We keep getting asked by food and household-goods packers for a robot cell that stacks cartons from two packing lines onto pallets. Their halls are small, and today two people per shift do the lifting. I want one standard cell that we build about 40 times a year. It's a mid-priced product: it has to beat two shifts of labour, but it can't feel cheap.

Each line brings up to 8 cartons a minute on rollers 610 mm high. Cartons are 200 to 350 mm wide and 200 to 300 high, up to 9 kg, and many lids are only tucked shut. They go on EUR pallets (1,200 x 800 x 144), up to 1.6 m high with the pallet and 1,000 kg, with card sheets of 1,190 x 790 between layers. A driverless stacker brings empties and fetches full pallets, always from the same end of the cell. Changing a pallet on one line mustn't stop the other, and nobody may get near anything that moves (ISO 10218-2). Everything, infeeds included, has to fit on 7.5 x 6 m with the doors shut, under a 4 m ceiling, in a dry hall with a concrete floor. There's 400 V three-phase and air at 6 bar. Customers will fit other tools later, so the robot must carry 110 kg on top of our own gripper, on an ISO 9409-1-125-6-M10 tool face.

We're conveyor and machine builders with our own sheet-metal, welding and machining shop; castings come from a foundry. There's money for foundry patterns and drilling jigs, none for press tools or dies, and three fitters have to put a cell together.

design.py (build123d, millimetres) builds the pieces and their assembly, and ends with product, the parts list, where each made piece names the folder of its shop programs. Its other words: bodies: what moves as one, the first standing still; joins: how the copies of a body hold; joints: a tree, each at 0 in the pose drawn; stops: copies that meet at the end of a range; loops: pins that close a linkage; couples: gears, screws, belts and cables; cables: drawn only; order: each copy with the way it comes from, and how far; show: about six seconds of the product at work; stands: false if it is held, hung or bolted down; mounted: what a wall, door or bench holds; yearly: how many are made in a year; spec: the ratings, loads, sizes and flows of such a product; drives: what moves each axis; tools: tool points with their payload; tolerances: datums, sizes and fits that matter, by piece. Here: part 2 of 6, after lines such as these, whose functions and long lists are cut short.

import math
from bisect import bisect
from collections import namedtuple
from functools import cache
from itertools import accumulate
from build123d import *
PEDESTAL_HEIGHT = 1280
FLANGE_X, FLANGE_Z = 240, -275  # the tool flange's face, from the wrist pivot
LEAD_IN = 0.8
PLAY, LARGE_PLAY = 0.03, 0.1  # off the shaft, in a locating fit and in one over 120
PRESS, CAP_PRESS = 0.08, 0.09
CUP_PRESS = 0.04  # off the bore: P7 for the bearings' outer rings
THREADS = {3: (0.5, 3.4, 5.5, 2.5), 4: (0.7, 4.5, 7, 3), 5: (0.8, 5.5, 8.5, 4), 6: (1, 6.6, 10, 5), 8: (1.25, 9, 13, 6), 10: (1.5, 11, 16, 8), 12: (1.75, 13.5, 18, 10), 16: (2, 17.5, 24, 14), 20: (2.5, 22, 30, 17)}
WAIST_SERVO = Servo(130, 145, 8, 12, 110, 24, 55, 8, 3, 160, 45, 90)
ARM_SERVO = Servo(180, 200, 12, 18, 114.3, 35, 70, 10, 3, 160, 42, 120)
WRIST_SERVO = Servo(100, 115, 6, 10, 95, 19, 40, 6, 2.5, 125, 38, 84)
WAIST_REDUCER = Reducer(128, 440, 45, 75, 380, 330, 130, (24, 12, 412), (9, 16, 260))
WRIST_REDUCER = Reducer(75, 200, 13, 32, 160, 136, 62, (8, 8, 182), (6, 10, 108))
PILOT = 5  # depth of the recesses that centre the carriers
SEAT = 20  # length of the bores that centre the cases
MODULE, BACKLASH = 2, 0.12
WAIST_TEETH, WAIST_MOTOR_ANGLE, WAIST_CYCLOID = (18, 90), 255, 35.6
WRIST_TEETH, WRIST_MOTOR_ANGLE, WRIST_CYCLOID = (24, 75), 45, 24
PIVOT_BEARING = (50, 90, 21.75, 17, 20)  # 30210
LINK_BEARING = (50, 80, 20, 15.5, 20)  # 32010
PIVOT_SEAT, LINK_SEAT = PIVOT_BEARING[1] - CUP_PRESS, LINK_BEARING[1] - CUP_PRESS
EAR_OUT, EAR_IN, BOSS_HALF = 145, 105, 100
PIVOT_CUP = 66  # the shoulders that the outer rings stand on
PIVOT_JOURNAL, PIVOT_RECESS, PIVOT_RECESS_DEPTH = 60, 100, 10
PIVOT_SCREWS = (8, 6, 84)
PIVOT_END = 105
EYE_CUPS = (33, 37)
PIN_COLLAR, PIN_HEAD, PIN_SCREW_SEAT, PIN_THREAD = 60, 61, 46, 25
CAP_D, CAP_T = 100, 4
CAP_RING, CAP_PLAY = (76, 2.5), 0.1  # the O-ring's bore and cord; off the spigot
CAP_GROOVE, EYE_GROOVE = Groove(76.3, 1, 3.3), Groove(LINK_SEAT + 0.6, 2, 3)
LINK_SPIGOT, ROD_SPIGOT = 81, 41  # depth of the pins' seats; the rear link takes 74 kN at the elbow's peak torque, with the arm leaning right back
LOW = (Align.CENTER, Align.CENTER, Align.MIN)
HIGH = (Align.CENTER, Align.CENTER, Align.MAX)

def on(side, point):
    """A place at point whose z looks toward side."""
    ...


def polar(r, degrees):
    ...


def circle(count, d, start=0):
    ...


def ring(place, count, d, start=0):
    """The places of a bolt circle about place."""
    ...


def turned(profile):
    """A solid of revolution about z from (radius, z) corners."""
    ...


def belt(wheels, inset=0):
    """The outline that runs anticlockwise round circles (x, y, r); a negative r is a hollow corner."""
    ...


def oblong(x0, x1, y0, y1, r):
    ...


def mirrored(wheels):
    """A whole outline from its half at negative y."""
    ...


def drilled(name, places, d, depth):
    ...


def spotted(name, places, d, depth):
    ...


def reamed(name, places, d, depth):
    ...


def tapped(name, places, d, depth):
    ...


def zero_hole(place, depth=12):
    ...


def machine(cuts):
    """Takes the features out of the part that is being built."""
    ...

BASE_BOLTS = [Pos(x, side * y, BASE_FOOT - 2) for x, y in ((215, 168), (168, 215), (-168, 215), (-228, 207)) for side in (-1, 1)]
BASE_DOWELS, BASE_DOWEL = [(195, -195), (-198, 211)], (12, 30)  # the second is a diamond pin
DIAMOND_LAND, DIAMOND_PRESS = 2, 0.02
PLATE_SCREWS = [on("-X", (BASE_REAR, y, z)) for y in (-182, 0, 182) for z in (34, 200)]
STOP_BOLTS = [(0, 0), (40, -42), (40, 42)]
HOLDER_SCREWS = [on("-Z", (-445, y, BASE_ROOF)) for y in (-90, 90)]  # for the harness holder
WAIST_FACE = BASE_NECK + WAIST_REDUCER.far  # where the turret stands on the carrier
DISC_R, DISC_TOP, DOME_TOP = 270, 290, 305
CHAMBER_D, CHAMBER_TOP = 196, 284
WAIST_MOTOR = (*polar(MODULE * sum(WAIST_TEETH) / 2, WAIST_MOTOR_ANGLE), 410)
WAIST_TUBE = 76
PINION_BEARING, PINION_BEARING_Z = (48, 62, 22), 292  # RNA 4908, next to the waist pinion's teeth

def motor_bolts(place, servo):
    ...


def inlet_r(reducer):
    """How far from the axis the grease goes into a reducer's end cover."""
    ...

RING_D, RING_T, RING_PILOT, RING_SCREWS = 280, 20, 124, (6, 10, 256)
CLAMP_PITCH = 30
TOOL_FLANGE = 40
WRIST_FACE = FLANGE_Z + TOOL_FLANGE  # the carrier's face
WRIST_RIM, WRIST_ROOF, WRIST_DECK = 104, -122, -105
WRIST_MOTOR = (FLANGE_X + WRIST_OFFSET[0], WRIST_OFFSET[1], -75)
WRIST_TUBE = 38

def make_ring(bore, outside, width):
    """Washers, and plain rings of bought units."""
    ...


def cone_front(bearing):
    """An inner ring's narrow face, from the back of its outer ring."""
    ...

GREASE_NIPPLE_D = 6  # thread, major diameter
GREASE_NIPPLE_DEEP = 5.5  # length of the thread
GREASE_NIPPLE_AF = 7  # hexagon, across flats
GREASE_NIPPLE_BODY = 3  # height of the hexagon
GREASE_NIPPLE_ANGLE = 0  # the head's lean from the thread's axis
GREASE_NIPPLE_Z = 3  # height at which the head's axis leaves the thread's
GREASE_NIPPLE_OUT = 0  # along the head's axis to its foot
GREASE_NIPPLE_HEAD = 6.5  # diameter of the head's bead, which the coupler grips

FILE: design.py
def make_grease_nipple_nipple():
    lean = math.radians(GREASE_NIPPLE_ANGLE)
    along = (math.sin(lean), 0, math.cos(lean))
    with BuildPart() as nipple:
        Cylinder(GREASE_NIPPLE_D / 2, GREASE_NIPPLE_DEEP, align=(Align.CENTER, Align.CENTER, Align.MAX))
        chamfer(nipple.edges().group_by(Axis.Z)[0], 0.6)
        with BuildSketch():
            RegularPolygon(GREASE_NIPPLE_AF / 2, 6, major_radius=False, rotation=30)  # a flat faces +x
        extrude(amount=GREASE_NIPPLE_BODY)
        with BuildSketch(Plane(origin=(0, 0, GREASE_NIPPLE_Z), x_dir=(along[2], 0, -along[0]), z_dir=(0, -1, 0))):  # half the head
            f = GREASE_NIPPLE_OUT
            Polygon((0, 0), (3, 0), (3, f), (2.45, f + 1.4), (2.45, f + 2.8), (GREASE_NIPPLE_HEAD / 2, f + 3.8), (GREASE_NIPPLE_HEAD / 2, f + 4.9), (1.6, f + 7.5), (0, f + 7.5), align=None)
        revolve(axis=Axis((0, 0, GREASE_NIPPLE_Z), along))
        with Locations(Plane(origin=(0, 0, GREASE_NIPPLE_Z), x_dir=(along[2], 0, -along[0]), z_dir=along).offset(GREASE_NIPPLE_OUT + 7.5)):
            Cylinder(1, 1, mode=Mode.SUBTRACT)
            with Locations((0, 0, -0.9)):
                Sphere(0.9)  # the ball that closes it
        with Locations((0, 0, -GREASE_NIPPLE_DEEP)):
            Cylinder(1.25, GREASE_NIPPLE_DEEP + GREASE_NIPPLE_Z, align=(Align.CENTER, Align.CENTER, Align.MIN), mode=Mode.SUBTRACT)
    return nipple.part


RING_TERMINAL_BARE_HOLE = 6.4  # hole in the palm
RING_TERMINAL_BARE_B = 10  # palm width
RING_TERMINAL_BARE_T = 1.7  # palm thickness
RING_TERMINAL_BARE_L = 23  # length overall
RING_TERMINAL_BARE_TUBE = 5.5  # tube diameter
RING_TERMINAL_BARE_INNER = 3.8  # tube bore
RING_TERMINAL_BARE_BARREL = 8  # tube length for the crimp


def make_ring_terminal_bare_lug():
    end = RING_TERMINAL_BARE_L - RING_TERMINAL_BARE_B / 2
    with BuildPart() as lug:
        with BuildSketch():
            Circle(RING_TERMINAL_BARE_B / 2)
            with Locations((RING_TERMINAL_BARE_B / 4, 0)):
                Rectangle(RING_TERMINAL_BARE_B / 2 + 0.2, RING_TERMINAL_BARE_B)
            Circle(RING_TERMINAL_BARE_HOLE / 2, mode=Mode.SUBTRACT)
        extrude(amount=RING_TERMINAL_BARE_T)
        with BuildSketch(Plane.YZ.offset(RING_TERMINAL_BARE_B / 2)):  # the flat palm opens into the tube
            with Locations((0, RING_TERMINAL_BARE_T / 2)):
                RectangleRounded(RING_TERMINAL_BARE_B, RING_TERMINAL_BARE_T, 0.2 * RING_TERMINAL_BARE_T)
        with BuildSketch(Plane.YZ.offset(end - RING_TERMINAL_BARE_BARREL)):
            with Locations((0, RING_TERMINAL_BARE_TUBE / 2)):
                RectangleRounded(RING_TERMINAL_BARE_TUBE, RING_TERMINAL_BARE_TUBE, RING_TERMINAL_BARE_TUBE / 2 - 0.02)  # as good as round
        loft()
        with BuildSketch(Plane.YZ.offset(end - RING_TERMINAL_BARE_BARREL)):
            with Locations((0, RING_TERMINAL_BARE_TUBE / 2)):
                Circle(RING_TERMINAL_BARE_TUBE / 2)
        extrude(amount=RING_TERMINAL_BARE_BARREL)
        with BuildSketch(Plane.YZ.offset(end)):
            with Locations((0, RING_TERMINAL_BARE_TUBE / 2)):
                Circle(RING_TERMINAL_BARE_INNER / 2)
        extrude(amount=-RING_TERMINAL_BARE_BARREL, mode=Mode.SUBTRACT)
        with Locations((end - RING_TERMINAL_BARE_BARREL + 1.3, 0, RING_TERMINAL_BARE_TUBE)):
            Cylinder(0.8, RING_TERMINAL_BARE_TUBE, mode=Mode.SUBTRACT)  # to see that the wire is home
    return lug.part


# ------------------------------------------------------------------ servo motors: the flange's face lies on z = 0, the shaft points down
def rotor_r(servo):
    return round(servo.flange * 0.24)


@cache
def make_stator(servo):
    """Flange, frame and winding, end cap and two sockets."""
    half, corner = servo.flange / 2, servo.circle / 2 - THREADS[servo.bolt][2] / 2 - 2
    top, r = servo.body + servo.cap, rotor_r(servo) + 1
    with BuildPart() as stator:
        with BuildSketch():
            RectangleRounded(servo.flange, servo.flange, servo.flange / 12)
            with Locations(*circle(4, servo.circle, 45)):
                Circle(THREADS[servo.bolt][1] / 2, mode=Mode.SUBTRACT)
        extrude(amount=servo.plate)
        with BuildSketch(Plane.XY.offset(servo.plate)):
            Rectangle(servo.flange - 4, servo.flange - 4)
            Rectangle(2 * corner, 2 * corner, rotation=45, mode=Mode.INTERSECT)
        extrude(amount=servo.body - servo.plate)
        Cylinder((servo.spigot - PLAY) / 2, 4, align=HIGH)
        add(turned([(0, servo.body), (servo.cap_d / 2, servo.body), (servo.cap_d / 2, top - 6), (servo.cap_d / 2 - 6, top), (0, top)]))
        for y in (-14, 14):
            with Locations(on("+X", (half - 3, y, servo.body - 22))):
                Cylinder(12, 16, align=LOW)
        bore = servo.shaft / 2 + 0.03
        add(turned([(0, -4), (bore, -4), (bore, 16), (r, 16), (r, servo.body - 48), (r + 10, servo.body - 48), (r + 10, servo.body - 14), (bore, servo.body - 14), (bore, servo.body),
                    (servo.cap_d / 2 - 4, servo.body), (servo.cap_d / 2 - 4, top - 8), (0, top - 8)]), mode=Mode.SUBTRACT)
    return stator.part


@cache
def make_rotor(servo):
    """Shaft, magnet drum and key"""
    r, drum_r, end = (servo.shaft - PLAY) / 2, rotor_r(servo), servo.body + 22
    with BuildPart() as rotor:
        add(turned([(0, -servo.reach), (r - 1, -servo.reach), (r, 1 - servo.reach), (r, 17), (drum_r, 17), (drum_r, servo.body - 50), (r, servo.body - 50), (r, end), (0, end)]))
        with Locations((r, 0, -KEY_START)):
            Box(2 * servo.rise, servo.key - PLAY, key_length(servo), align=HIGH)
    return rotor.part


KEY_START, KEY_ROOM, SET_SCREW_Z = 12, 0.3, 24


def key_length(servo):
    return round(1.2 * servo.shaft)


def keyway_top(servo):
    """From the axis to the roof of a hub's keyway, DIN 6885."""
    return servo.shaft / 2 + servo.rise + KEY_ROOM


def make_brake(servo):
    """Spring-applied, 24 V"""
    return make_ring(servo.shaft + 1, 2 * rotor_r(servo) + 22, 32)


def make_encoder(servo):
    """Multi-turn absolute"""
    return make_ring(servo.shaft + 0.5, servo.cap_d - 24, 24)


# ------------------------------------------------------------------ reducers: the carrier's face lies on z = 0
def groove(reducer):
    """Depth of the carrier's waist, where it starts and ends, and the width of a main bearing."""
    return round(reducer.carrier * 0.055), round(reducer.length * 0.26), round(reducer.length * 0.9), round(reducer.length * 0.14)


def hollow(reducer):
    return reducer in (WAIST_REDUCER, WRIST_REDUCER)


def oil_seals(reducer):
    """Where they stand; the waist's far end looks down into the base, and has one too."""
    return (11, reducer.length - 11) if reducer is WAIST_REDUCER else (11,)


def collar_z(reducer):
    """Where the collar of a hollow input stands in the carrier."""
    return round(0.15 * reducer.length) + SLEEVE_FLANGE


def spigot_r(d):
    return (d - (LARGE_PLAY if d > 120 else PLAY)) / 2


# The upright reducers drain below their lower main bearing: the waist's through its carrier, M8, the flange's through its case, M6
WAIST_DRAIN = Pos(*polar(156, 20), WAIST_REDUCER.length)
WRIST_DRAIN = Rot(0, 0, -22.5) * on("+X", (WRIST_REDUCER.flange / 2, 0, 19))
DRAIN_THREAD = 13


@cache
def make_reducer_case(reducer):
    count, size, d = reducer.case_bolts
    inner, r, seat = reducer.carrier / 2 + 1, spigot_r(reducer.body), reducer.far + SEAT
    with BuildPart() as case:
        add(turned([(inner + 5, 10), (r, 10), (r, reducer.near), (reducer.flange / 2, reducer.near), (reducer.flange / 2, reducer.far), (r, reducer.far), (r, seat - 1), (r - 6, seat),
                    (r - 6, reducer.length - 4), (inner, reducer.length - 4), (inner, 17), (inner + 5, 17)]))
        with Locations(*circle(count, d)):
            Cylinder(THREADS[size][1] / 2, 2 * reducer.length, mode=Mode.SUBTRACT)
        if not hollow(reducer):  # end cover
            top = reducer.length + 1
            add(turned([(inner, top - 6), (r - 6, top - 6), (r - 6, top), (r - 10, top + 4), (0, top + 4), (0, top), (inner, top)]))
            with Locations(cover_inlet(reducer)):
                Cylinder(10, COVER_BOSS, align=HIGH)
                Cylinder(4, COVER_BOSS, align=HIGH, mode=Mode.SUBTRACT)
        if reducer is WAIST_REDUCER:  # seat of the lower seal
            with Locations((0, 0, oil_seals(reducer)[1])):
                Cylinder(inner + 5, 10, align=LOW, mode=Mode.SUBTRACT)
        if reducer is WRIST_REDUCER:
            machine([drilled("drain", [WRIST_DRAIN], 4, reducer.flange / 2 - inner + 1), drilled("plug", [WRIST_DRAIN], 6, DRAIN_THREAD)])
    return case.part


COVER_BOSS = 9


def cover_inlet(reducer):
    return Pos(0, -inlet_r(reducer), reducer.length + 1 + COVER_BOSS)


@cache
def make_grease_pipe(length):
    """A straight extension, M8 outside at one end and M6 inside at the other; its shoulder lies on z = 0."""
    return turned([(2, -8), (4, -8), (4, 0), (5, 0), (5, length), (3, length), (3, length - 8), (2, length - 8)])


SHOULDER_PIPE, ELBOW_PIPE = 20, 185


CARRIER_THREAD = 30


def carrier_thread(reducer):
    return CARRIER_THREAD if reducer.length > 100 else 18


@cache
def make_reducer_carrier(reducer, through=False):
    count, size, d = reducer.carrier_bolts
    r, (deep, low, high, _) = spigot_r(reducer.carrier), groove(reducer)
    with BuildPart() as carrier:
        add(turned([(reducer.bore / 2, 0), (r - 1, 0), (r, 1), (r, low), (r - deep, low), (r - deep, high), (r, high), (r, reducer.length), (reducer.bore / 2, reducer.length)]))
        with Locations(*circle(count, d)):
            Cylinder((THREADS[size][1] if through else size) / 2, reducer.length if through else carrier_thread(reducer), align=LOW, mode=Mode.SUBTRACT)
        if hollow(reducer):
            with Locations((0, 0, reducer.length * through)):
                Cylinder(reducer.bore / 2 + 3.5, 2 * (collar_z(reducer) + 5.05), mode=Mode.SUBTRACT)
        if reducer is WAIST_REDUCER:
            machine([drilled("drain", [WAIST_DRAIN], 8, DRAIN_THREAD)])
    return carrier.part


@cache
def make_main_bearing(reducer):
    deep, _, _, width = groove(reducer)
    inner, outer = reducer.carrier / 2 - deep + 0.02, reducer.carrier / 2 + 1
    with BuildPart() as bearing:
        add(make_ring(2 * inner, 2 * outer, width))
        for z in (0, width - 2):
            with Locations((0, 0, z)):
                add(make_ring(2 * inner + 0.7 * deep, 2 * outer - 0.7 * deep, 2), mode=Mode.SUBTRACT)
    return bearing.part


def disc_width(reducer):
    _, low, high, width = groove(reducer)
    return (high - low - 2 * width) / 2 - 1


def make_cycloid_disc(reducer):
    return make_ring(reducer.carrier - 2 * groove(reducer)[0] - PLAY, reducer.carrier + 1, disc_width(reducer))


def make_oil_seal(reducer):
    return make_ring(reducer.carrier, reducer.carrier + 12, 6)


@cache
def make_input_gear(reducer, gap):
    """Keyed on the shaft of the motor, whose flange stands gap before the carrier."""
    r, start = reducer.bore / 2 - 0.05, KEY_START - gap - 2
    with BuildPart() as gear:
        add(turned([(ARM_SERVO.shaft / 2, start), (25, start), (25, 60), (16, 70), (16, reducer.length - 34), (r, reducer.length - 34), (r, reducer.length), (0, reducer.length),
                    (0, ARM_SERVO.reach - gap + 1), (ARM_SERVO.shaft / 2, ARM_SERVO.reach - gap + 1)]))
        with Locations((0, 0, start)):
            Box(keyway_top(ARM_SERVO), ARM_SERVO.key, key_length(ARM_SERVO) + 4, align=(Align.MIN, Align.CENTER, Align.MIN), mode=Mode.SUBTRACT)
        with Locations(on("+X", (0, 0, SET_SCREW_Z - gap))):
            Cylinder(2.5, 30, align=LOW, mode=Mode.SUBTRACT)
    return gear.part


# Centre gears: bore, width, bolt circle, screw, and the bore and flange of the reducer's input sleeve
Wheel = namedtuple("Wheel", "teeth bore width circle screw hollow flange")
WAIST_WHEEL, WRIST_WHEEL = Wheel(WAIST_TEETH[1], 100, 22, 118, 6, 84, 138), Wheel(WRIST_TEETH[1], 55, 18, 70, 5, 43, 84)
SLEEVE_FLANGE = 9
WAIST_TUBE_SEAL, WRIST_TUBE_SEAL = (WAIST_TUBE + 4, WAIST_WHEEL.bore, 10), (WRIST_TUBE + 4, WRIST_WHEEL.bore, 8)  # in the gears' bores, on the cable tubes


@cache
def make_input_sleeve(reducer, wheel):
    """The hollow input of a reducer; the centre gear lies on z = 0."""
    r, end = reducer.bore / 2 - 0.05, collar_z(reducer) - reducer.length - SLEEVE_FLANGE
    with BuildPart() as sleeve:
        add(turned([(wheel.hollow / 2, 6), ((wheel.bore - PLAY) / 2, 6), ((wheel.bore - PLAY) / 2, 0), (wheel.flange / 2, 0), (wheel.flange / 2, 0.05 - SLEEVE_FLANGE), (r, 0.05 - SLEEVE_FLANGE),
                    (r, end + 5), (r + 3, end + 5), (r + 3, end), (wheel.hollow / 2, end)]))
        with Locations(*circle(6, wheel.circle)):
            Cylinder(wheel.screw / 2, SLEEVE_FLANGE, align=HIGH, mode=Mode.SUBTRACT)
    return sleeve.part


# ------------------------------------------------------------------ gears
def teeth(count):
    """An involute outline with a tooth on +x."""
    pitch_r = MODULE * count / 2
    base, tip, root = pitch_r * math.cos(math.radians(20)), pitch_r + MODULE, pitch_r - 1.25 * MODULE
    involute = lambda r: math.sqrt(max((r / base) ** 2 - 1, 0)) - math.acos(min(base / r, 1))
    half = lambda r: math.degrees((math.pi * MODULE / 2 - BACKLASH) / (2 * pitch_r) + involute(pitch_r) - involute(r))
    start = max(base, root)
    radii = [start + (tip - start) * k / 4 for k in range(5)]
    edges, step = [], 360 / count
    for a in (k * step for k in range(count)):
        up, down = [polar(r, a - half(r)) for r in radii], [polar(r, a + half(r)) for r in radii[::-1]]
        edges += [Edge.make_spline(up), Edge.make_line(up[-1], down[0]), Edge.make_spline(down), Edge.make_line(polar(root, a + half(start)), polar(root, a + step - half(start)))]
        if start > root:
            edges += [Edge.make_line(polar(root, a - half(start)), up[0]), Edge.make_line(down[-1], polar(root, a + half(start)))]
    return Face(Wire(edges))


def centre_gear_profile(wheel):
    r, tip = wheel.bore / 2, MODULE * (wheel.teeth + 2) / 2
    return [(r + LEAD_IN, 0), (tip, 0), (tip, wheel.width), (r + LEAD_IN, wheel.width), (r, wheel.width - LEAD_IN), (r, LEAD_IN)]


def centre_gear_cuts(wheel):
    return [drilled("screws", ring(Pos(0, 0, wheel.width), 6, wheel.circle), THREADS[wheel.screw][1], wheel.width)]


def centre_gear(wheel):
    with BuildPart() as gear:
        add(turned(centre_gear_profile(wheel)))
        extrude(teeth(wheel.teeth), amount=wheel.width, dir=(0, 0, 1), mode=Mode.INTERSECT)
        machine(centre_gear_cuts(wheel))
    return gear.part


def make_waist_gear():
    return centre_gear(WAIST_WHEEL)


def make_wrist_gear():
    return centre_gear(WRIST_WHEEL)


# Pinions, from the motor's flange down: teeth, where they start and end, the hub's diameter and its end; the waist's hub is the race of a needle bearing
Pinion = namedtuple("Pinion", "servo teeth top bottom hub hub_end")
WAIST_GEAR_Z, WRIST_GEAR_Z = WAIST_FACE + SLEEVE_FLANGE, WRIST_FACE + WRIST_REDUCER.length + SLEEVE_FLANGE
WAIST_PINION = Pinion(WAIST_SERVO, WAIST_TEETH[0], WAIST_GEAR_Z + 24 - WAIST_MOTOR[2], WAIST_GEAR_Z - 2 - WAIST_MOTOR[2], PINION_BEARING[0] - 0.01, PINION_BEARING_Z - 1 - WAIST_MOTOR[2])
WRIST_PINION = Pinion(WRIST_SERVO, WRIST_TEETH[0], WRIST_GEAR_Z + 20 - WRIST_MOTOR[2], WRIST_GEAR_Z - 2 - WRIST_MOTOR[2], 38, -50)
PINION_TOP = 2 - KEY_START


def pinion_profile(pinion):
    r, hub, tip, floor = pinion.servo.shaft / 2, pinion.hub / 2, MODULE * (pinion.teeth + 2) / 2, -pinion.servo.reach
    neck = min(hub, tip - 2.25 * MODULE - 0.5)
    waist = [(neck, pinion.top), (neck, pinion.top + 2), (hub, pinion.hub_end)] if neck < hub else [(hub, pinion.top)]  # the hob runs out here
    return [(0, pinion.bottom), (tip, pinion.bottom), (tip, pinion.top), *waist, (hub, PINION_TOP - 1), (hub - 1, PINION_TOP), (r + 0.5, PINION_TOP), (r, PINION_TOP - 0.5), (r, floor - 2), (0, floor - 2)]


def keyway_end(pinion):
    return -KEY_START - key_length(pinion.servo) - 1


def pinion_cuts(pinion):
    return [tapped("set screw", [on("+X", (pinion.hub / 2, 0, -SET_SCREW_Z))], 5, pinion.hub / 2 - pinion.servo.shaft / 2)]


def make_pinion(pinion):
    with BuildPart() as gear:
        add(turned(pinion_profile(pinion)))
        with BuildSketch(Plane.XY.offset(pinion.bottom)):
            Circle(40)
            add(teeth(pinion.teeth), mode=Mode.SUBTRACT)
        extrude(amount=pinion.top - pinion.bottom, mode=Mode.SUBTRACT)
        with Locations((0, 0, keyway_end(pinion))):  # DIN 6885
            Box(keyway_top(pinion.servo), pinion.servo.key, 60, align=(Align.MIN, Align.CENTER, Align.MIN), mode=Mode.SUBTRACT)
        machine(pinion_cuts(pinion))
    return gear.part


def make_waist_pinion():
    return make_pinion(WAIST_PINION)


def make_wrist_pinion():
    return make_pinion(WRIST_PINION)


def make_needle_bearing():
    """Outer ring and needles, as one."""
    bore, outside, width = PINION_BEARING
    return turned([(bore / 2 + 0.02, 3), (bore / 2 + 1, 3), (bore / 2 + 1, 0), (outside / 2, 0), (outside / 2, width), (bore / 2 + 1, width), (bore / 2 + 1, width - 3), (bore / 2 + 0.02, width - 3)])


@cache
def make_set_screw(d, length):
    with BuildPart() as screw:
        Cylinder(d / 2, length, align=HIGH)
        with BuildSketch():
            RegularPolygon(d / 4, 6, major_radius=False)
        extrude(amount=-2, mode=Mode.SUBTRACT)
    return screw.part


# ------------------------------------------------------------------ turned pieces of the arm
def cable_tube_profile(d, bore, seat, length):
    """Pressed into the roof of a gear chamber, which lies at z = 0"""
    r = (d + PRESS) / 2
    return [(bore / 2, -length), (d / 2 + 0.8, -length), (d / 2 + 2, 3 - length), (d / 2 + 2, 0), (r, 0), (r, seat - 1.5), (r - 0.6, seat), (bore / 2, seat)]


WAIST_TUBE_PROFILE = cable_tube_profile(WAIST_TUBE, 68, DOME_TOP - CHAMBER_TOP, 180)
WRIST_TUBE_PROFILE = cable_tube_profile(WRIST_TUBE, 32, WRIST_DECK - WRIST_ROOF, 105)
SEAL_TRACK = (-28, -8)  # on both tubes, the band under the lip seal: induction-hardened and ground without lead
UNION_SLOT = (6, 9)  # width and depth, across the wrist tube's lower end


def make_waist_tube():
    return turned(WAIST_TUBE_PROFILE)


def make_wrist_tube():
    with BuildPart() as tube:
        add(turned(WRIST_TUBE_PROFILE))
        with Locations((0, 0, WRIST_TUBE_PROFILE[0][1])):
            Box(2 * WRIST_TUBE, *UNION_SLOT, align=LOW, mode=Mode.SUBTRACT)
    return tube.part


# The shaft of a fork: z = 0 is the middle of the boss, the flange lies at +z
PIVOT_CONE = PIVOT_CUP + PIVOT_BEARING[2]
PIVOT_FLOOR = EAR_OUT - PIVOT_RECESS_DEPTH
PIVOT_FLANGE = PIVOT_FLOOR + 12
_journal, _seat, _flange = (PIVOT_JOURNAL - PLAY) / 2, (PIVOT_BEARING[0] - 0.01) / 2, PIVOT_RECESS / 2 - 0.25
PIVOT_SHAFT_PROFILE = [(0, -PIVOT_END), (_seat - 4.5, -PIVOT_END), (_seat, 7 - PIVOT_END), (_seat, PIVOT_CONE), (_journal - 0.6, PIVOT_CONE), (_journal, PIVOT_CONE + 2), (_journal, PIVOT_FLOOR),
                       (_flange, PIVOT_FLOOR), (_flange, PIVOT_FLANGE - 1), (_flange - 1, PIVOT_FLANGE), (22, PIVOT_FLANGE), (22, PIVOT_FLANGE - 22), (0, PIVOT_FLANGE - 22)]
PIVOT_SCREW_SEAT = PIVOT_FLANGE - 6.5
SLEEVE_FLOOR, SLEEVE_SEAT = PIVOT_END + 2, PIVOT_FLOOR - 17
PIVOT_SLEEVE_PROFILE = [(PIVOT_BEARING[0] / 2 + 0.5, PIVOT_CONE), (_journal - 0.6, PIVOT_CONE), (_journal, PIVOT_CONE + 2), (_journal, PIVOT_FLOOR - 1), (_journal - 1, PIVOT_FLOOR), (13, PIVOT_FLOOR),
                        (13, SLEEVE_SEAT), (8.75, SLEEVE_SEAT), (8.75, SLEEVE_FLOOR), (PIVOT_BEARING[0] / 2 + 0.01, SLEEVE_FLOOR), (PIVOT_BEARING[0] / 2 + 0.01, PIVOT_CONE + 0.5)]


def pivot_shaft_cuts():
    holes = ring(Pos(0, 0, PIVOT_FLANGE), *PIVOT_SCREWS[::2])
    return [spotted("screw heads", holes, 11, PIVOT_FLANGE - PIVOT_SCREW_SEAT), drilled("flange screws", holes, THREADS[6][1], PIVOT_FLANGE - PIVOT_FLOOR), tapped("end screw", [on("-Z", (0, 0, -PIVOT_END))], 16, 32)]


@cache
def make_pivot_shaft():
    with BuildPart() as shaft:
        add(turned(PIVOT_SHAFT_PROFILE))
        machine(pivot_shaft_cuts())
    return shaft.part


@cache
def make_pivot_sleeve():
    return turned(PIVOT_SLEEVE_PROFILE)


def cap_profile(d, thick, spigot, depth):
    """A cap whose spigot goes into a bore; it stops on z = 0."""
    r = spigot / 2
    return [(r - 4, -depth), (r - 0.5, -depth), (r, 1.2 - depth), (r, 0), (d / 2, 0), (d / 2, thick - 1), (d / 2 - 1, thick), (0, thick), (0, 0), (r - 4, 0)]


PIVOT_CAP_PROFILE = cap_profile(124, 4, PIVOT_RECESS + CAP_PRESS, PIVOT_RECESS_DEPTH - 1)

LINK_CAP_PROFILE = cap_profile(CAP_D, CAP_T, LINK_SEAT - CAP_PLAY, 7)
CAP_GROOVE_Z = (-CAP_GROOVE.start - CAP_GROOVE.width, -CAP_GROOVE.start)


@cache
def make_pivot_cap():
    return turned(PIVOT_CAP_PROFILE)


@cache
def make_link_cap():
    with BuildPart() as cap:
        add(turned(LINK_CAP_PROFILE))
        add(Pos(0, 0, CAP_GROOVE_Z[0]) * make_ring(CAP_GROOVE.d, LINK_SEAT, CAP_GROOVE.width), mode=Mode.SUBTRACT)
    return cap.part


# A link pin and its spacer: z = 0 is the lug's face
PIN_CONES = (EYE_CUPS[0] - LINK_BEARING[2], EYE_CUPS[1] + LINK_BEARING[2])
_pin = (LINK_BEARING[0] - 0.02) / 2
_spacer = LINK_BEARING[0] / 2 + 0.05
LINK_SPACER_PROFILE = [(_spacer, 0), (36, 0), (36, 3), (PIN_COLLAR / 2, 3), (PIN_COLLAR / 2, PIN_CONES[0] - 1.5), (PIN_COLLAR / 2 - 0.6, PIN_CONES[0]), (_spacer + 0.5, PIN_CONES[0]), (_spacer, PIN_CONES[0] - 0.5)]


def link_pin_profile(spigot):
    return [(8.75, 2 - spigot), (_pin - 1, 2 - spigot), (_pin, 3 - spigot), (_pin, PIN_CONES[1]), (PIN_COLLAR / 2, PIN_CONES[1]), (PIN_COLLAR / 2, PIN_HEAD - 0.5), (PIN_COLLAR / 2 - 0.5, PIN_HEAD),
            (13, PIN_HEAD), (13, PIN_SCREW_SEAT), (8.75, PIN_SCREW_SEAT)]


@cache
def make_link_pin():
    return turned(link_pin_profile(LINK_SPIGOT))


@cache
def make_rod_pin():
    return turned(link_pin_profile(ROD_SPIGOT))


@cache
def make_link_spacer():
    return turned(LINK_SPACER_PROFILE)


# Between the inner rings of a pair: they take the screw's clamping force, and are ground to set the preload.
# Both pass through an outer ring that stays in its seat. The long one's collar keeps it within reach of the shaft's taper
Spacer = namedtuple("Spacer", "bore outside length lead_in collar step", defaults=(0, 0))
PIVOT_SPACER = Spacer(PIVOT_BEARING[0] + 1, PIVOT_BEARING[0] + 6, 2 * (PIVOT_CUP + cone_front(PIVOT_BEARING)), 0.8, 68, 25)
LINK_SHIM = Spacer(LINK_BEARING[0] + 0.1, LINK_BEARING[0] + 7, EYE_CUPS[1] - EYE_CUPS[0] + 2 * cone_front(LINK_BEARING), 0.5)


def spacer_profile(spacer, stock=0):
    r, lead = spacer.bore / 2, spacer.lead_in
    end = [(r, lead), (r + lead + stock, -stock), (spacer.outside / 2, -stock)]
    if spacer.collar:
        end += [(spacer.outside / 2, spacer.step), (spacer.collar / 2, spacer.step)]
    return end + [(x, spacer.length - z) for x, z in end[::-1]]


def make_pivot_spacer():
    return turned(spacer_profile(PIVOT_SPACER))


def make_link_shim():
    return turned(spacer_profile(LINK_SHIM))


MOTOR_RING_PROFILE = [(ARM_SERVO.spigot / 2, -5), (RING_PILOT / 2 - 0.8, -5), (spigot_r(RING_PILOT), -4.2), (spigot_r(RING_PILOT), 0), (RING_D / 2, 0), (RING_D / 2, RING_T - 2), (RING_D / 2 - 2, RING_T),
                      (ARM_SERVO.spigot / 2 + LEAD_IN, RING_T), (ARM_SERVO.spigot / 2, RING_T - LEAD_IN)]
RING_SCREW_SEAT = 9


def motor_ring_cuts():
    top = Pos(0, 0, RING_T)
    holes = ring(top, *RING_SCREWS[::2], 30)
    return [spotted("screw heads", holes, 18, RING_T - RING_SCREW_SEAT), drilled("screws", holes, THREADS[10][1], RING_T), tapped("motor bolts", motor_bolts(top, ARM_SERVO), ARM_SERVO.bolt, RING_T)]


def make_motor_ring():
    with BuildPart() as adapter:
        add(turned(MOTOR_RING_PROFILE))
        machine(motor_ring_cuts())
    return adapter.part


# The tool face, z = 0, is ISO 9409-1-125-6-M10
TOOL_D, TOOL_PILOT, TOOL_CIRCLE, TOOL_BORE = 160, 80, 125, 50
TOOL_DOWEL, TOOL_SCREWS = (TOOL_CIRCLE / 2, 0), (6, TOOL_CIRCLE, 30)  # the dowel lies on +x, midway between two threads
CARRIER_START = 15
TOOL_FLANGE_PROFILE = [(TOOL_PILOT / 2 + LEAD_IN, 0), (TOOL_D / 2 - 1.5, 0), (TOOL_D / 2, 1.5), (TOOL_D / 2, TOOL_FLANGE + PILOT), (WRIST_REDUCER.carrier / 2 + 0.5, TOOL_FLANGE + PILOT), (WRIST_REDUCER.carrier / 2, TOOL_FLANGE + PILOT - 0.5),
                       (WRIST_REDUCER.carrier / 2, TOOL_FLANGE), (TOOL_BORE / 2, TOOL_FLANGE), (TOOL_BORE / 2, 8), (TOOL_PILOT / 2, 8), (TOOL_PILOT / 2, LEAD_IN)]
TOOL_SCREW_SEAT = 14


def tool_flange_cuts():
    face = on("-Z", (0, 0, 0))
    holes = ring(face, *WRIST_REDUCER.carrier_bolts[::2], CARRIER_START)
    return [spotted("screw heads", holes, 17, TOOL_SCREW_SEAT), drilled("carrier screws", holes, THREADS[10][1], TOOL_FLANGE), tapped("tool screws", ring(face, *TOOL_SCREWS), 10, 20),
            reamed("dowel", [on("-Z", (*TOOL_DOWEL, 0))], 10, 12), zero_hole(on("+X", (TOOL_D / 2, 0, 28)))]


def make_tool_flange():
    with BuildPart() as flange:
        add(turned(TOOL_FLANGE_PROFILE))
        machine(tool_flange_cuts())
    return flange.part


@cache
def make_dowel(d, length):
    with BuildPart() as pin:
        Cylinder(d / 2, length, align=LOW)
        chamfer(pin.edges().filter_by(GeomType.CIRCLE), 0.6)
    return pin.part


def make_diamond_pin(d, length, play):
    """Its lower half is pressed in. The upper bears on two lands only, and leaves its hole free along x"""
    with BuildPart() as pin:
        Cylinder((d + DIAMOND_PRESS) / 2, length / 2, align=LOW)
        Cylinder((d - play) / 2, length, align=LOW)
        chamfer([pin.edges().filter_by(GeomType.CIRCLE).sort_by(Axis.Z)[end] for end in (0, -1)], 0.6)
        with BuildSketch(Plane.XY.offset(length / 2)):
            Polygon((DIAMOND_LAND / 2, -d / 2), (d, 0), (DIAMOND_LAND / 2, d / 2), (d / 3, 0), align=None)
            mirror(about=Plane.YZ)
        extrude(amount=length / 2, mode=Mode.SUBTRACT)
    return pin.part


# ------------------------------------------------------------------ plate, bent sheet and tube
def plate(outline, thick, holes=(), windows=(), cuts=()):
    """A flat piece on z = 0; outline and windows are circles for belt(), holes are (x, y, d)."""
    with BuildPart() as piece:
        with BuildSketch():
            add(Face(belt(outline)))
            for window in windows:
                add(Face(belt(window)), mode=Mode.SUBTRACT)
            for x, y, d in holes:
                with Locations((x, y)):
                    Circle(d / 2, mode=Mode.SUBTRACT)
        extrude(amount=thick, dir=(0, 0, 1))
        machine(cuts)
    return piece.part


def slot(x0, y0, x1, y1, width):
    return [(x0, y0, width / 2), (x1, y1, width / 2)]


# Sheet whose web lies on z = 0, from y = 0 to web, with a flange standing up at each edge (outside sizes; 0: none); flange holes are (x, z, d) in the second,
# first holes the same in the first; windows are outlines for belt() in the web. Holes and windows may break through a free edge
Bent = namedtuple("Bent", "length web first second thick holes flange_holes windows first_holes", defaults=((), (), ()))


def bent(sheet):
    t, r = sheet.thick, bend_radius(sheet)
    with BuildPart() as piece:
        with BuildSketch(Plane.YZ) as profile:
            Rectangle(sheet.web, t, align=(Align.MIN, Align.MIN))
            for y, high in ((0, sheet.first), (sheet.web - t, sheet.second)):
                if high:
                    with Locations((y, 0)):
                        Rectangle(t, high, align=(Align.MIN, Align.MIN))
            for outer, inner, high in ((0, t, sheet.first), (sheet.web, sheet.web - t, sheet.second)):
                if high:
                    fillet(profile.vertices().sort_by_distance((inner, t, 0))[0], r)
                    fillet(profile.vertices().sort_by_distance((outer, 0, 0))[0], r + t)
        extrude(amount=sheet.length / 2, both=True)
        for x, y, d in sheet.holes:
            with Locations((x, y)):
                Cylinder(d / 2, t, align=LOW, mode=Mode.SUBTRACT)
        for side, y, holes in (("-Y", 0, sheet.first_holes), ("+Y", sheet.web, sheet.flange_holes)):
            for x, z, d in holes:
                with Locations(on(side, (x, y, z))):
                    Cylinder(d / 2, t, align=HIGH, mode=Mode.SUBTRACT)
        if sheet.windows:
            with BuildSketch():
                add([Face(belt(window)) for window in sheet.windows])
            extrude(amount=t, dir=(0, 0, 1), mode=Mode.SUBTRACT)
    return piece.part


def bend_radius(sheet):
    return sheet.thick * 1.25


# Hollow section along z from 0; holes are (side, z, d) right through; access: what they are opened to in the wall on that side, to let a screw's head in
Tube = namedtuple("Tube", "w h wall length holes mitre access", defaults=((), 0, 0))


@cache
def make_tube(tube):
    with BuildPart() as piece:
        with BuildSketch():
            RectangleRounded(tube.w, tube.h, 2 * tube.wall)
            RectangleRounded(tube.w - 2 * tube.wall, tube.h - 2 * tube.wall, tube.wall, mode=Mode.SUBTRACT)
        extrude(amount=tube.length)
        for side, z, d in tube.holes:
            with Locations(on(side, (0, 0, z))):
                Cylinder(d / 2, tube.w + tube.h, mode=Mode.SUBTRACT)
                if tube.access:
                    Cylinder(tube.access / 2, tube.w, align=LOW, mode=Mode.SUBTRACT)
        if tube.mitre:
            back = tube.w * math.tan(math.radians(tube.mitre))
            with BuildSketch(Plane.XZ):
                Polygon((-tube.w / 2, 0), (tube.w / 2, back), (tube.w / 2, tube.length - back), (-tube.w / 2, tube.length), align=None)
            extrude(amount=tube.h, both=True, mode=Mode.INTERSECT)
    return piece.part


UPRIGHT = Rot(90, 0, 0)  # stands a flat piece up: its y becomes z, and it grows toward -y

# ------------------------------------------------------------------ connector plate, stop and cable holders of the arm
CONNECTOR_T, CONNECTOR_Z = 3, 117
SOCKETS = [(x, 32) for x in (-120, -40, 40, 120)]
AIR_PORTS = [(x, -53) for x in (-120, -40, 40, 120)]
BOARD_SIZE, BOARD_HOLES, BOARD_STAND = (190, 46, 1.6), [(x, y) for x in (-90, 90) for y in (-18, 18)] + [(-4, -6)], 20
BOARD_Y = -13  # between the sockets' leads and the hoses
EARTH_STUD, TOOTHED_WASHER = (0, 57), (6.4, 11, 0.7)
BRAKE_PLUGS = [(-71 + 42 * k, -17) for k in range(4)]
CELL_PLUGS = [(x + 18, y) for x, y in BRAKE_PLUGS]
CELL_AT, CELL_PEGS = (-10, 12), [(2.75, 6), (49.25, -6)]  # the plus pin of the AA holder, and its fixing holes from there


def make_connector_plate():
    holes = [(p.position.Y, p.position.Z - CONNECTOR_Z, THREADS[6][1]) for p in PLATE_SCREWS]
    holes += [(x, y, 32.5) for x, y in SOCKETS] + [(x, y, 16.5) for x, y in AIR_PORTS] + [(x, BOARD_Y - y, THREADS[3][1]) for x, y in BOARD_HOLES] + [(*EARTH_STUD, THREADS[6][1])]
    return plate(oblong(-194, 194, -95, 93, 8), CONNECTOR_T, holes)


@cache
def make_socket(thread, body_d, rise, bore):
    """A bulkhead socket; the panel's face lies on z = 0."""
    with BuildPart() as socket:
        add(turned([(bore / 2, -12), (thread / 2, -12), (thread / 2, 0), (body_d / 2 + 3, 0), (body_d / 2 + 3, 4), (body_d / 2, 4), (body_d / 2, rise), (body_d / 2 - 2, rise), (body_d / 2 - 2, 8), (bore / 2, 8)]))
        with Locations((body_d / 2 - 2, 0, 8)):  # key
            Box(2, 3, rise - 8, align=LOW)
    return socket.part


@cache
def make_nut(thread, flats, high):
    with BuildPart() as nut:
        with BuildSketch():
            RegularPolygon(flats / 2, 6, major_radius=False)
            Circle(thread / 2, mode=Mode.SUBTRACT)
        extrude(amount=high)
    return nut.part


def make_brake_board():
    """Brake suppressors and the encoders' backup cell"""
    long, wide, thick = BOARD_SIZE
    with BuildPart() as board:
        Box(long, wide, thick, align=LOW)
        with Locations(*BOARD_HOLES):
            Hole(1.6)
        with Locations(CELL_AT), Locations(*CELL_PEGS):
            Hole(1.3)
    return board.part


STOP_T, STOP_REACH, STOP_FINGER = 25, 144, 48


def make_stop_block():
    """The turret's lug meets its finger at 166 degrees, beyond the controller's range. The finger bends at 60 kN, two thirds of what the lug bears, and the block is renewed after a crash."""
    (rear, near, _), side = STOP_BOLTS, STOP_FINGER / 2
    half = [(*near, 18), (near[0] + 34, -side - 14, -14), (STOP_REACH - 6, 6 - side, 6)]
    return plate([(*rear, 24), *mirrored(half)], STOP_T, [(x, y, THREADS[16][1]) for x, y in STOP_BOLTS])


# The harness is tied to the flanges of these; the ties are left out
CABLE_CLAMP = Bent(64, 76, 48, 0, 4, tuple((way * CLAMP_PITCH / 2, 53, THREADS[6][1]) for way in (-1, 1)))
CABLE_BRACKET = Bent(40, 165, 0, 215, 6, tuple((0, y, THREADS[8][1]) for y in (14, 40)), ((0, 100, 8), (0, 180, 8)))
# In the base, the three bundles are tied under a channel, which keeps the waist's twist off the sockets; y and half the height of each bundle
HOLDER_X, TIE_X, TIE_PITCH, TIE_HOLE, BUNDLES = -320, -340, 40, 8, {"waist": (-70, 7), "trunk": (0, 18), "shoulder": (70, 9)}
HARNESS_HOLDER = Bent(210, 52, 34, 137, 3, (), tuple((p.position.Y, HOLDER_X - p.position.X, THREADS[6][1]) for p in HOLDER_SCREWS),
                      first_holes=tuple((y + way * TIE_PITCH / 2, HOLDER_X - TIE_X, TIE_HOLE) for y, _ in BUNDLES.values() for way in (-1, 1)))


@cache
def make_cable_clamp():
    return bent(CABLE_CLAMP)


def make_cable_bracket():
    return bent(CABLE_BRACKET)


def make_harness_holder():
    return bent(HARNESS_HOLDER)


# ------------------------------------------------------------------ gripper, from the tool face
COLUMN_D, COLUMN = 150, 100
DECK_HALF_X, DECK_HALF_Y, DECK_T = 205, 330, 15
DECK_UNDER = -COLUMN - DECK_T
DECK_MIDDLE = -COLUMN - DECK_T / 2
RAIL_X, RAIL_LENGTH, RAIL_HOLES, RAIL_RISE = 165, 540, range(-240, 241, 60), 30
SLIDE_T, HANGER_T, FINGER_T, PAD_T = 15, 20, 6, 3
HANGER_FACE = 2  # its inner face, from the middle of the slide
HANGER_Y, PAD_FACE = HANGER_FACE - HANGER_T / 2, HANGER_FACE + FINGER_T + PAD_T
SLIDE_TOP = DECK_UNDER - RAIL_RISE
HANGER_TOP, HANGER_BOTTOM, FINGER_TIP = SLIDE_TOP - SLIDE_T, -349, -547
JAW_AT, JAW_TRAVEL = 192, (60, 215)  # the slides' distance from the middle, as they stand and at both ends: the pads open from 98 to 408
FINGER_X, FINGER_WIDTH, FINGER_SCREWS, FINGER_SCREW_Z = 151, 293, (-110, 0, 110), -325
SCREW_X, SCREW_Z, GEARHEAD_Y = 100, -60, -255
CARRIAGE_HOLES = [(x, y) for x in (-16, 16) for y in (-25, 25)]
HANGER_SCREWS = (-SCREW_X, -30, 30, SCREW_X)
# The gearhead alone locates a ball screw. Its nut floats up, down and sideways between two posts, and pushes them with a lug at each side of its axis
BALL_NUT, NUT_LUG, NUT_FLOAT, NUT_BACKLASH = (42, 44, 42), (14, 16), 1, 0.2
NUT_POST_T, NUT_POST_SCREWS = 10, (-25, 25)
NUT_POSTS = [SCREW_X + side * ((BALL_NUT[0] + NUT_POST_T) / 2 + NUT_FLOAT) for side in (-1, 1)]
SENSOR_THREAD, SENSOR_HOLE, SENSOR_TAIL, SENSOR_NUT = 18, 19, 40, (18, 24, 4)
PILE_SENSOR, PILE_NOSE = (-110, -70), 24  # it looks down between the open jaws, for the top slip sheet or an empty magazine
GEARHEAD_SCREWS = [(SCREW_X + x, y) for x in (-28, 28) for y in (-312, -268)]
WING_T, WING_SCREWS, SIDE_T, SIDE_SCREWS = 12, (-180, -40, 40, 180), 8, (-280, -120, 120, 280)
SWING_X, SWING_Z, SWING_SHAFT, SWING_FLATS = 312, -75, 20, 14
SWING_ARM_Y, SWING_ARM_T = (415, 350), 10  # inner faces of the arms on the rear and on the front shaft
ACTUATOR_SCREWS = [(0, way * 26) for way in (-1, 1)]
SWING = 80  # brings all four cups onto a sheet that lies across the gripper; their bellows take up the rest
CUP_Z, STEM_SCREWS, STEM_END = -147, (480, 510), 630
BOX_SCREWS = [(y, -165) for y in (-70, 70)]

COLUMN_PROFILE = [(TOOL_BORE / 2, -COLUMN - 6), (TOOL_PILOT / 2 - 0.8, -COLUMN - 6), ((TOOL_PILOT - PLAY) / 2, -COLUMN - 5.2), ((TOOL_PILOT - PLAY) / 2, -COLUMN), (COLUMN_D / 2 - 1, -COLUMN), (COLUMN_D / 2, 1 - COLUMN),
                  (COLUMN_D / 2, -1), (COLUMN_D / 2 - 1, 0), ((TOOL_PILOT - PLAY) / 2, 0), ((TOOL_PILOT - PLAY) / 2, 5.2), (TOOL_PILOT / 2 - 0.8, 6), (TOOL_BORE / 2, 6)]
UNION_SEAT, UNION_SCREWS, UNION_FLANGE = on("-Z", (0, 0, -COLUMN - 6)), (3, 65), 5
UNION_STEM = 2 * WRIST_TUBE_PROFILE[0][0]


def column_cuts():
    return [drilled("tool screws", ring(Pos(), *TOOL_SCREWS), THREADS[10][1], COLUMN), reamed("dowel", [Pos(*TOOL_DOWEL, 0)], 10, 12),
            reamed("deck dowel", [on("-Z", (*TOOL_DOWEL, -COLUMN))], 10, 10), tapped("union screws", ring(UNION_SEAT, *UNION_SCREWS), 4, 10)]


def make_gripper_column():
    with BuildPart() as column:
        add(turned(COLUMN_PROFILE))
        machine(column_cuts())
    return column.part


# A rotary union with slip rings in the column takes air, power and bus through the flange's two turns
def make_union_stem():
    """It floats in the wrist's cable tube, with 0.2 of play a side; two drive pins in the tube's slot keep it still."""
    r, mouth = (UNION_STEM - 0.1) / 2, WRIST_ROOF + WRIST_TUBE_PROFILE[0][1] - FLANGE_Z
    tip, end = UNION_STEM / 2 - 0.2, mouth + 20
    with BuildPart() as stem:
        add(turned([(0, 10 - COLUMN), (r + 3, 10 - COLUMN), (r + 3, 15 - COLUMN), (r, 15 - COLUMN), (r, 5), (tip, 6), (tip, end - 2), (tip - 1, end), (13, end), (13, 10), (0, 10)]))
        with Locations(on("+X", (14, 0, mouth + 4)), on("-X", (-14, 0, mouth + 4))):
            Cylinder((UNION_SLOT[0] - 0.2) / 2, 6, align=LOW)
    return stem.part


def make_union_body():
    r, outside, seat = UNION_STEM / 2, (TOOL_BORE - 0.2) / 2, UNION_SEAT.position.Z
    with BuildPart() as union:
        add(turned([(0, seat - UNION_FLANGE), (38, seat - UNION_FLANGE), (38, seat), (outside, seat), (outside, 0), (r, 0), (r, 15.05 - COLUMN), (r + 3.2, 15.05 - COLUMN), (r + 3.2, 9.95 - COLUMN), (0, 9.95 - COLUMN)]))
        with Locations(*ring(UNION_SEAT, *UNION_SCREWS)):
            Cylinder(THREADS[4][1] / 2, UNION_FLANGE, align=LOW, mode=Mode.SUBTRACT)
    return union.part


def both(points):
    """The points, and the same turned half round."""
    return [(way * x, way * y) for way in (1, -1) for x, y in points]


def gripper_deck_cuts():
    return [
        reamed("dowel", [Pos(*TOOL_DOWEL, DECK_T)], 10, DECK_T),
        tapped("rail screws", [on("-Z", (way * RAIL_X, y, 0)) for way in (-1, 1) for y in RAIL_HOLES], 5, DECK_T),
        *(tapped("wing screws", [on(side, (x, way * DECK_HALF_Y, DECK_T / 2)) for x in WING_SCREWS], 6, 16) for side, way in (("-Y", -1), ("+Y", 1))),
        *(tapped("side screws", [on(side, (way * DECK_HALF_X, y, DECK_T / 2)) for y in SIDE_SCREWS], 6, 16) for side, way in (("-X", -1), ("+X", 1))),
    ]


def make_gripper_deck():
    holes = [(0, 0, TOOL_PILOT + 0.4)] + [(x, y, THREADS[10][1]) for x, y in circle(*TOOL_SCREWS)] + [(x, y, THREADS[10][1]) for x, y in both(GEARHEAD_SCREWS)] + [(*PILE_SENSOR, SENSOR_HOLE)]
    windows = [oblong(SCREW_X - 34, SCREW_X + 34, -242, -39, 4), oblong(-SCREW_X - 34, -SCREW_X + 34, 39, 242, 4), oblong(-70, 50, -235, -105, 20), oblong(-50, 70, 105, 235, 20)]
    return plate(oblong(-DECK_HALF_X, DECK_HALF_X, -DECK_HALF_Y, DECK_HALF_Y, 3), DECK_T, holes, windows, gripper_deck_cuts())


BUSH = (20.08, 23, 30, 1.5)  # bore, seat, flange and its thickness


def wing_cuts():
    return [reamed("bushes", [Pos(way * SWING_X, SWING_Z, WING_T) for way in (-1, 1)], BUSH[1], WING_T),
            drilled("deck screws", [Pos(x, DECK_MIDDLE, WING_T) for x in WING_SCREWS], THREADS[6][1], WING_T),
            drilled("actuator screws", [Pos(way * SWING_X, SWING_Z + y, WING_T) for way in (-1, 1) for _, y in ACTUATOR_SCREWS], THREADS[5][1], WING_T)]


@cache
def make_wing():
    half = [(215, -170, 20), (SWING_X, SWING_Z, 40), (335, -16, 14)]
    outline = half + [(0, 574, -660)] + [(-x, y, r) for x, y, r in half[::-1]]
    windows = [slot(way * 130, -145, way * 245, -102, 22) for way in (-1, 1)] + [slot(-70, -150, 70, -150, 26)]
    return plate(outline, WING_T, (), windows, wing_cuts())


def gripper_side_cuts():
    return [drilled("screws", [Pos(y, DECK_MIDDLE, SIDE_T) for y in SIDE_SCREWS] + [Pos(y, z, SIDE_T) for y, z in BOX_SCREWS], THREADS[6][1], SIDE_T)]


@cache
def make_gripper_side():
    return plate(oblong(2 - DECK_HALF_Y, DECK_HALF_Y - 2, -195, -COLUMN + 2, 4), SIDE_T, [(0, -152, 36)], [slot(way * 130, -155, way * 270, -155, 36) for way in (-1, 1)], gripper_side_cuts())


@cache
def make_rail():
    """Profile rail 20; its underside lies on z = 0."""
    with BuildPart() as rail:
        Box(20, RAIL_LENGTH, 17.5, align=LOW)
        with Locations((-10, 0, 10), (10, 0, 10)):
            Box(4, RAIL_LENGTH, 5, mode=Mode.SUBTRACT)
        with Locations(*[(0, y, 17.5) for y in RAIL_HOLES]):
            CounterBoreHole(3, 4.75, 8.5)
    return rail.part


@cache
def make_carriage():
    with BuildPart() as carriage:
        with Locations((0, 0, 4.6)):
            Box(44, 92.2, RAIL_RISE - 4.6, align=LOW)
        Box(20.06, 100, 17.53, align=LOW, mode=Mode.SUBTRACT)
        with Locations((-9.5, 0, 10), (9.5, 0, 10)):
            Box(2.94, 92.2, 4.94)
        with Locations(*[(x, y, RAIL_RISE) for x, y in CARRIAGE_HOLES]):
            Cylinder(2.5, 6, align=HIGH, mode=Mode.SUBTRACT)
    return carriage.part


def jaw_slide_cuts():
    return [drilled("carriage screws", [Pos(way * RAIL_X + x, y, SLIDE_T) for way in (-1, 1) for x, y in CARRIAGE_HOLES], THREADS[5][1], SLIDE_T),
            drilled("hanger screws", [Pos(x, HANGER_Y, SLIDE_T) for x in HANGER_SCREWS], THREADS[8][1], SLIDE_T),
            drilled("post screws", [Pos(x, y, SLIDE_T) for x in NUT_POSTS for y in NUT_POST_SCREWS], THREADS[5][1], SLIDE_T)]


@cache
def make_jaw_slide():
    return plate(oblong(-191, 191, -34, 34, 5), SLIDE_T, cuts=jaw_slide_cuts())


def jaw_hanger_cuts():
    return [tapped("slide screws", [on("+Y", (x, HANGER_TOP, HANGER_T / 2)) for x in HANGER_SCREWS], 8, 18),
            tapped("finger screws", [Pos(way * FINGER_X + x, FINGER_SCREW_Z, HANGER_T) for way in (-1, 1) for x in FINGER_SCREWS], 6, HANGER_T)]


@cache
def make_jaw_hanger():
    half = [(305, HANGER_BOTTOM + 5, 5), (305, -300, 5), (190, -275, -20), (165, HANGER_TOP - 5, 5)]
    return plate(half + [(-x, y, r) for x, y, r in half[::-1]], HANGER_T, (), [oblong(-125, -20, -285, -200, 12), oblong(20, 125, -285, -200, 12)], jaw_hanger_cuts())


FINGER_SLOTS = [slot(x, FINGER_TIP + 24, x, HANGER_BOTTOM - 22, 9) for x in (-115 + 46 * k for k in range(6))]


@cache
def make_jaw_pad():
    """The rubber facing of a finger"""
    return plate(oblong(1 - FINGER_WIDTH / 2, FINGER_WIDTH / 2 - 1, FINGER_TIP + 1, HANGER_BOTTOM + 8, 4), PAD_T, (), FINGER_SLOTS)


@cache
def make_jaw_finger():
    return plate(oblong(-FINGER_WIDTH / 2, FINGER_WIDTH / 2, FINGER_TIP, -305, 4), FINGER_T, [(x, FINGER_SCREW_Z, THREADS[6][1]) for x in FINGER_SCREWS], FINGER_SLOTS)


def nut_post_cuts():
    return [tapped("slide screws", [on("-Y", (y, SLIDE_TOP, NUT_POST_T / 2)) for y in NUT_POST_SCREWS], 5, 13)]


@cache
def make_nut_post():
    """Its foot passes under the deck."""
    wide, high = (NUT_LUG[0] + NUT_BACKLASH) / 2, NUT_LUG[1] / 2 + NUT_FLOAT
    half = [(31, SLIDE_TOP + 2, 2), (28, DECK_UNDER - 10, 5), (22, DECK_UNDER - 1, -4), (10, SCREW_Z + 13, 8)]
    return plate(half + [(-x, y, r) for x, y, r in half[::-1]], NUT_POST_T, (), [oblong(-wide, wide, SCREW_Z - high, SCREW_Z + high, 1)], nut_post_cuts())


@cache
def make_jaw_motor():
    """Servo motor on an angle gearhead, in the tool's coordinates."""
    with BuildPart() as motor:
        with BuildSketch(Plane.XZ.offset(-GEARHEAD_Y)):
            add(Face(belt([(SCREW_X - 34, 6 - COLUMN, 6), (SCREW_X + 34, 6 - COLUMN, 6), (SCREW_X + 4, -25, 36), (SCREW_X - 40, -10, 40)])))
        extrude(amount=70)
        with Locations(on("-X", (SCREW_X - 60, GEARHEAD_Y - 35, -10))):
            Cylinder(45, 36, align=LOW)
            Box(64, 64, 180, align=LOW)
            Cylinder(29, 230, align=LOW)
            with Locations((38, 0, 140)):
                Box(14, 30, 50)
        with Locations(on("-Y", (SCREW_X, GEARHEAD_Y, SCREW_Z))):
            Cylinder(15, 40, align=LOW, mode=Mode.SUBTRACT)
        with Locations(*[(x, y, -COLUMN) for x, y in GEARHEAD_SCREWS]):
            Cylinder(5, 18, align=LOW, mode=Mode.SUBTRACT)
    return motor.part


JAW_SET_SCREW, SWIVEL_SCREW = on("-Y", (0, -15, 6)), on("-Y", (0, -19, 62))  # where they enter their hubs
JOURNAL_D, JOURNAL_FLAT = 12, (5.2, 1)  # the ball screw's end; length and depth of the flat that its set screw sits in


def with_set_screw(hub, mouth):
    with BuildPart() as piece:
        add(hub)
        with Locations(mouth):
            Cylinder(2.5, abs(mouth.position.Y), align=HIGH, mode=Mode.SUBTRACT)
    return piece.part


@cache
def make_jaw_motor_output():
    """The hollow output and its hub."""
    return with_set_screw(turned([(0, -39), (14.97, -39), (14.97, 12), (JOURNAL_D / 2, 12), (JOURNAL_D / 2, -30), (0, -30)]), JAW_SET_SCREW)


@cache
def make_ball_screw():
    """Its collars end the nut's travel."""
    first, last = -GEARHEAD_Y - JAW_TRAVEL[1] - BALL_NUT[1] / 2, -GEARHEAD_Y - JAW_TRAVEL[0] + BALL_NUT[1] / 2
    r, (long, deep) = JOURNAL_D / 2, JOURNAL_FLAT
    with BuildPart() as spindle:
        add(turned([(0, -29), (r, -29), (r, 12), (12, 12), (12, first), (8, first), (8, last), (12, last), (12, last + 3), (0, last + 3)]))
        with Locations(on("-Y", (0, -r, JAW_SET_SCREW.position.Z))):
            Box(JOURNAL_D, long, deep, align=HIGH, mode=Mode.SUBTRACT)
    return spindle.part


@cache
def make_ball_nut():
    """In its housing; the screw runs along y."""
    with BuildPart() as nut:
        Box(*BALL_NUT)
        with BuildSketch(Plane.YZ):
            RectangleRounded(*NUT_LUG, 2)
        extrude(amount=BALL_NUT[0] / 2 + NUT_FLOAT + NUT_POST_T, both=True)
        Cylinder(8.03, BALL_NUT[1], rotation=(90, 0, 0), mode=Mode.SUBTRACT)
    return nut.part


@cache
def make_bush():
    bore, outside, flange, thick = BUSH
    return turned([(bore / 2, -WING_T + 0.5), ((outside + CUP_PRESS) / 2, -WING_T + 0.5), ((outside + CUP_PRESS) / 2, 0), (flange / 2, 0), (flange / 2, thick), (bore / 2, thick)])


def swing_shaft_cuts(half):
    """The front shaft is turned end for end, so its cross screw lies at -z."""
    end, hub = half + SWING_ARM_T - 0.5, (DECK_HALF_Y - SWIVEL_SCREW.position.Z) * (1 if half == SWING_ARM_Y[0] else -1)
    return [*(tapped("arm screw", [on(side, (0, 0, way * end))], 8, 20) for side, way in (("+Z", 1), ("-Z", -1))), tapped("cross screw", [on("-Y", (0, -SWING_SHAFT / 2, hub))], 6, 12)]


def swing_shaft(half):
    with BuildPart() as shaft:
        Cylinder(SWING_SHAFT / 2, 2 * (half + SWING_ARM_T - 0.5))
        with Locations(*[(x * (SWING_FLATS + 10) / 2, 0, z * (half + 10)) for x in (-1, 1) for z in (-1, 1)]):
            Box(10, 30, 20, mode=Mode.SUBTRACT)
        machine(swing_shaft_cuts(half))
    return shaft.part


def make_long_swing_shaft():
    return swing_shaft(SWING_ARM_Y[0])


def make_short_swing_shaft():
    return swing_shaft(SWING_ARM_Y[1])


def sheet_arm_cuts():
    return [tapped("stem screws", [Pos(x, CUP_Z, SWING_ARM_T) for x in STEM_SCREWS], 5, SWING_ARM_T)]


@cache
def make_sheet_arm():
    with BuildPart() as arm:
        add(plate([(0, 0, 30), (28, -138, 20), (516, CUP_Z, 16), (400, 370, -480)], SWING_ARM_T, (), [slot(75, -70, 130, -84, 30), slot(80, -125, 150, -127, 24), slot(200, -116, 290, -126, 28), slot(345, -134, 420, -139, 16)], sheet_arm_cuts()))
        with BuildSketch():
            Circle(SWING_SHAFT / 2 + 0.15)
            Rectangle(SWING_FLATS + 0.3, 30, mode=Mode.INTERSECT)
        extrude(amount=SWING_ARM_T, mode=Mode.SUBTRACT)
    return arm.part


@cache
def make_cup_stem():
    """A sprung stem with a blade, which lies on z = 0; it runs along x."""
    with BuildPart() as stem:
        with Locations((STEM_SCREWS[0] - 12, 0, 0)):
            Box(80, 18, 8, align=(Align.MIN, Align.CENTER, Align.MIN))
        with Locations(*[(x, 0) for x in STEM_SCREWS]):
            Hole(2.75)
        with Locations(on("+X", (540, 0, 4))):
            add(turned([(0, 0), (9, 0), (9, 30), (5, 30), (5, STEM_END - 556), (8, STEM_END - 556), (8, STEM_END - 540), (5, STEM_END - 540), (5, STEM_END - 550), (0, STEM_END - 550)]))
    return stem.part


@cache
def make_suction_cup():
    return turned([(2, -8), (5, -8), (5.25, -6), (5.25, 0), (9, 0), (9, 8), (17, 14), (11, 20), (20, 32), (18, 32), (9, 20), (14, 14), (2, 8)])


@cache
def make_swivel_case():
    with BuildPart() as case:
        add(turned([(SWING_SHAFT / 2 + 1, 0), (36, 0), (36, 52), (33, 55), (18, 55), (18, 4), (SWING_SHAFT / 2 + 1, 4)]))
        with Locations(*ACTUATOR_SCREWS):
            Cylinder(2.5, 12, align=LOW, mode=Mode.SUBTRACT)
    return case.part


@cache
def make_swivel_rotor():
    r = (SWING_SHAFT + PLAY) / 2
    with BuildPart() as rotor:
        add(turned([(r, 4.2), (17.97, 4.2), (17.97, 55.2), (21, 55.2), (21, 68), (r, 68)]))
        with Locations(SWIVEL_SCREW):
            Cylinder(5.5, 4, align=LOW, mode=Mode.SUBTRACT)
            Cylinder(THREADS[6][1] / 2, 15, align=HIGH, mode=Mode.SUBTRACT)
    return rotor.part


def make_valve_box():
    """Valves, ejector, vacuum switch, jaw servo stages and bus module; it stands on z = 0."""
    with BuildPart() as box:
        with Locations((0, -200)):
            Box(200, 150, 130, align=LOW)
        fillet(box.edges().filter_by(Axis.Z), 8)
        with Locations(*BOX_SCREWS):
            Cylinder(3, 12, align=LOW, mode=Mode.SUBTRACT)
    return box.part


# ------------------------------------------------------------------ pedestal
TOP_SIDE, TOP_T, TOP_HOLE, LEG, LEG_AT, FOOT_T = 800, 24, 340, 120, 325, 20  # the top is faced after welding
PEDESTAL_LEG = Tube(LEG, LEG, 6, PEDESTAL_HEIGHT - TOP_T - FOOT_T, (("+X", 450, 10), ("+Y", 450, 10)))  # vents for welding
PEDESTAL_BEAM = Tube(100, 100, 5, 2 * LEG_AT - LEG, (("+X", 60, 8),))
PEDESTAL_BEAM_Z = (FOOT_T + 450, PEDESTAL_HEIGHT - TOP_T - 50)
PEDESTAL_FOOT, PEDESTAL_FOOT_AT = (390, 310), (315, 372)
ANCHORS = [(x, y) for x in (-135, 135) for y in (-110, 110)]
QUARTERS = [(x, y) for x in (-1, 1) for y in (-1, 1)]
BOTTOM_T, PEDESTAL_COVER_SCREWS = 2, circle(6, TOP_HOLE + 30)  # two covers, set on liquid gasket, close the base's room from below


def pedestal_top_cuts():
    return [tapped("base bolts", [Pos(p.position.X, p.position.Y, TOP_T) for p in BASE_BOLTS], 20, TOP_T), reamed("dowels", [Pos(x, y, TOP_T) for x, y in BASE_DOWELS], BASE_DOWEL[0], BASE_DOWEL[1] / 2),
            tapped("cover screws", [on("-Z", (x, y, 0)) for x, y in PEDESTAL_COVER_SCREWS], 6, 12)]


def pedestal_plate(thick, cuts=()):
    return plate(oblong(-TOP_SIDE / 2, TOP_SIDE / 2, -TOP_SIDE / 2, TOP_SIDE / 2, 10), thick, [(0, 0, TOP_HOLE)], cuts=cuts)
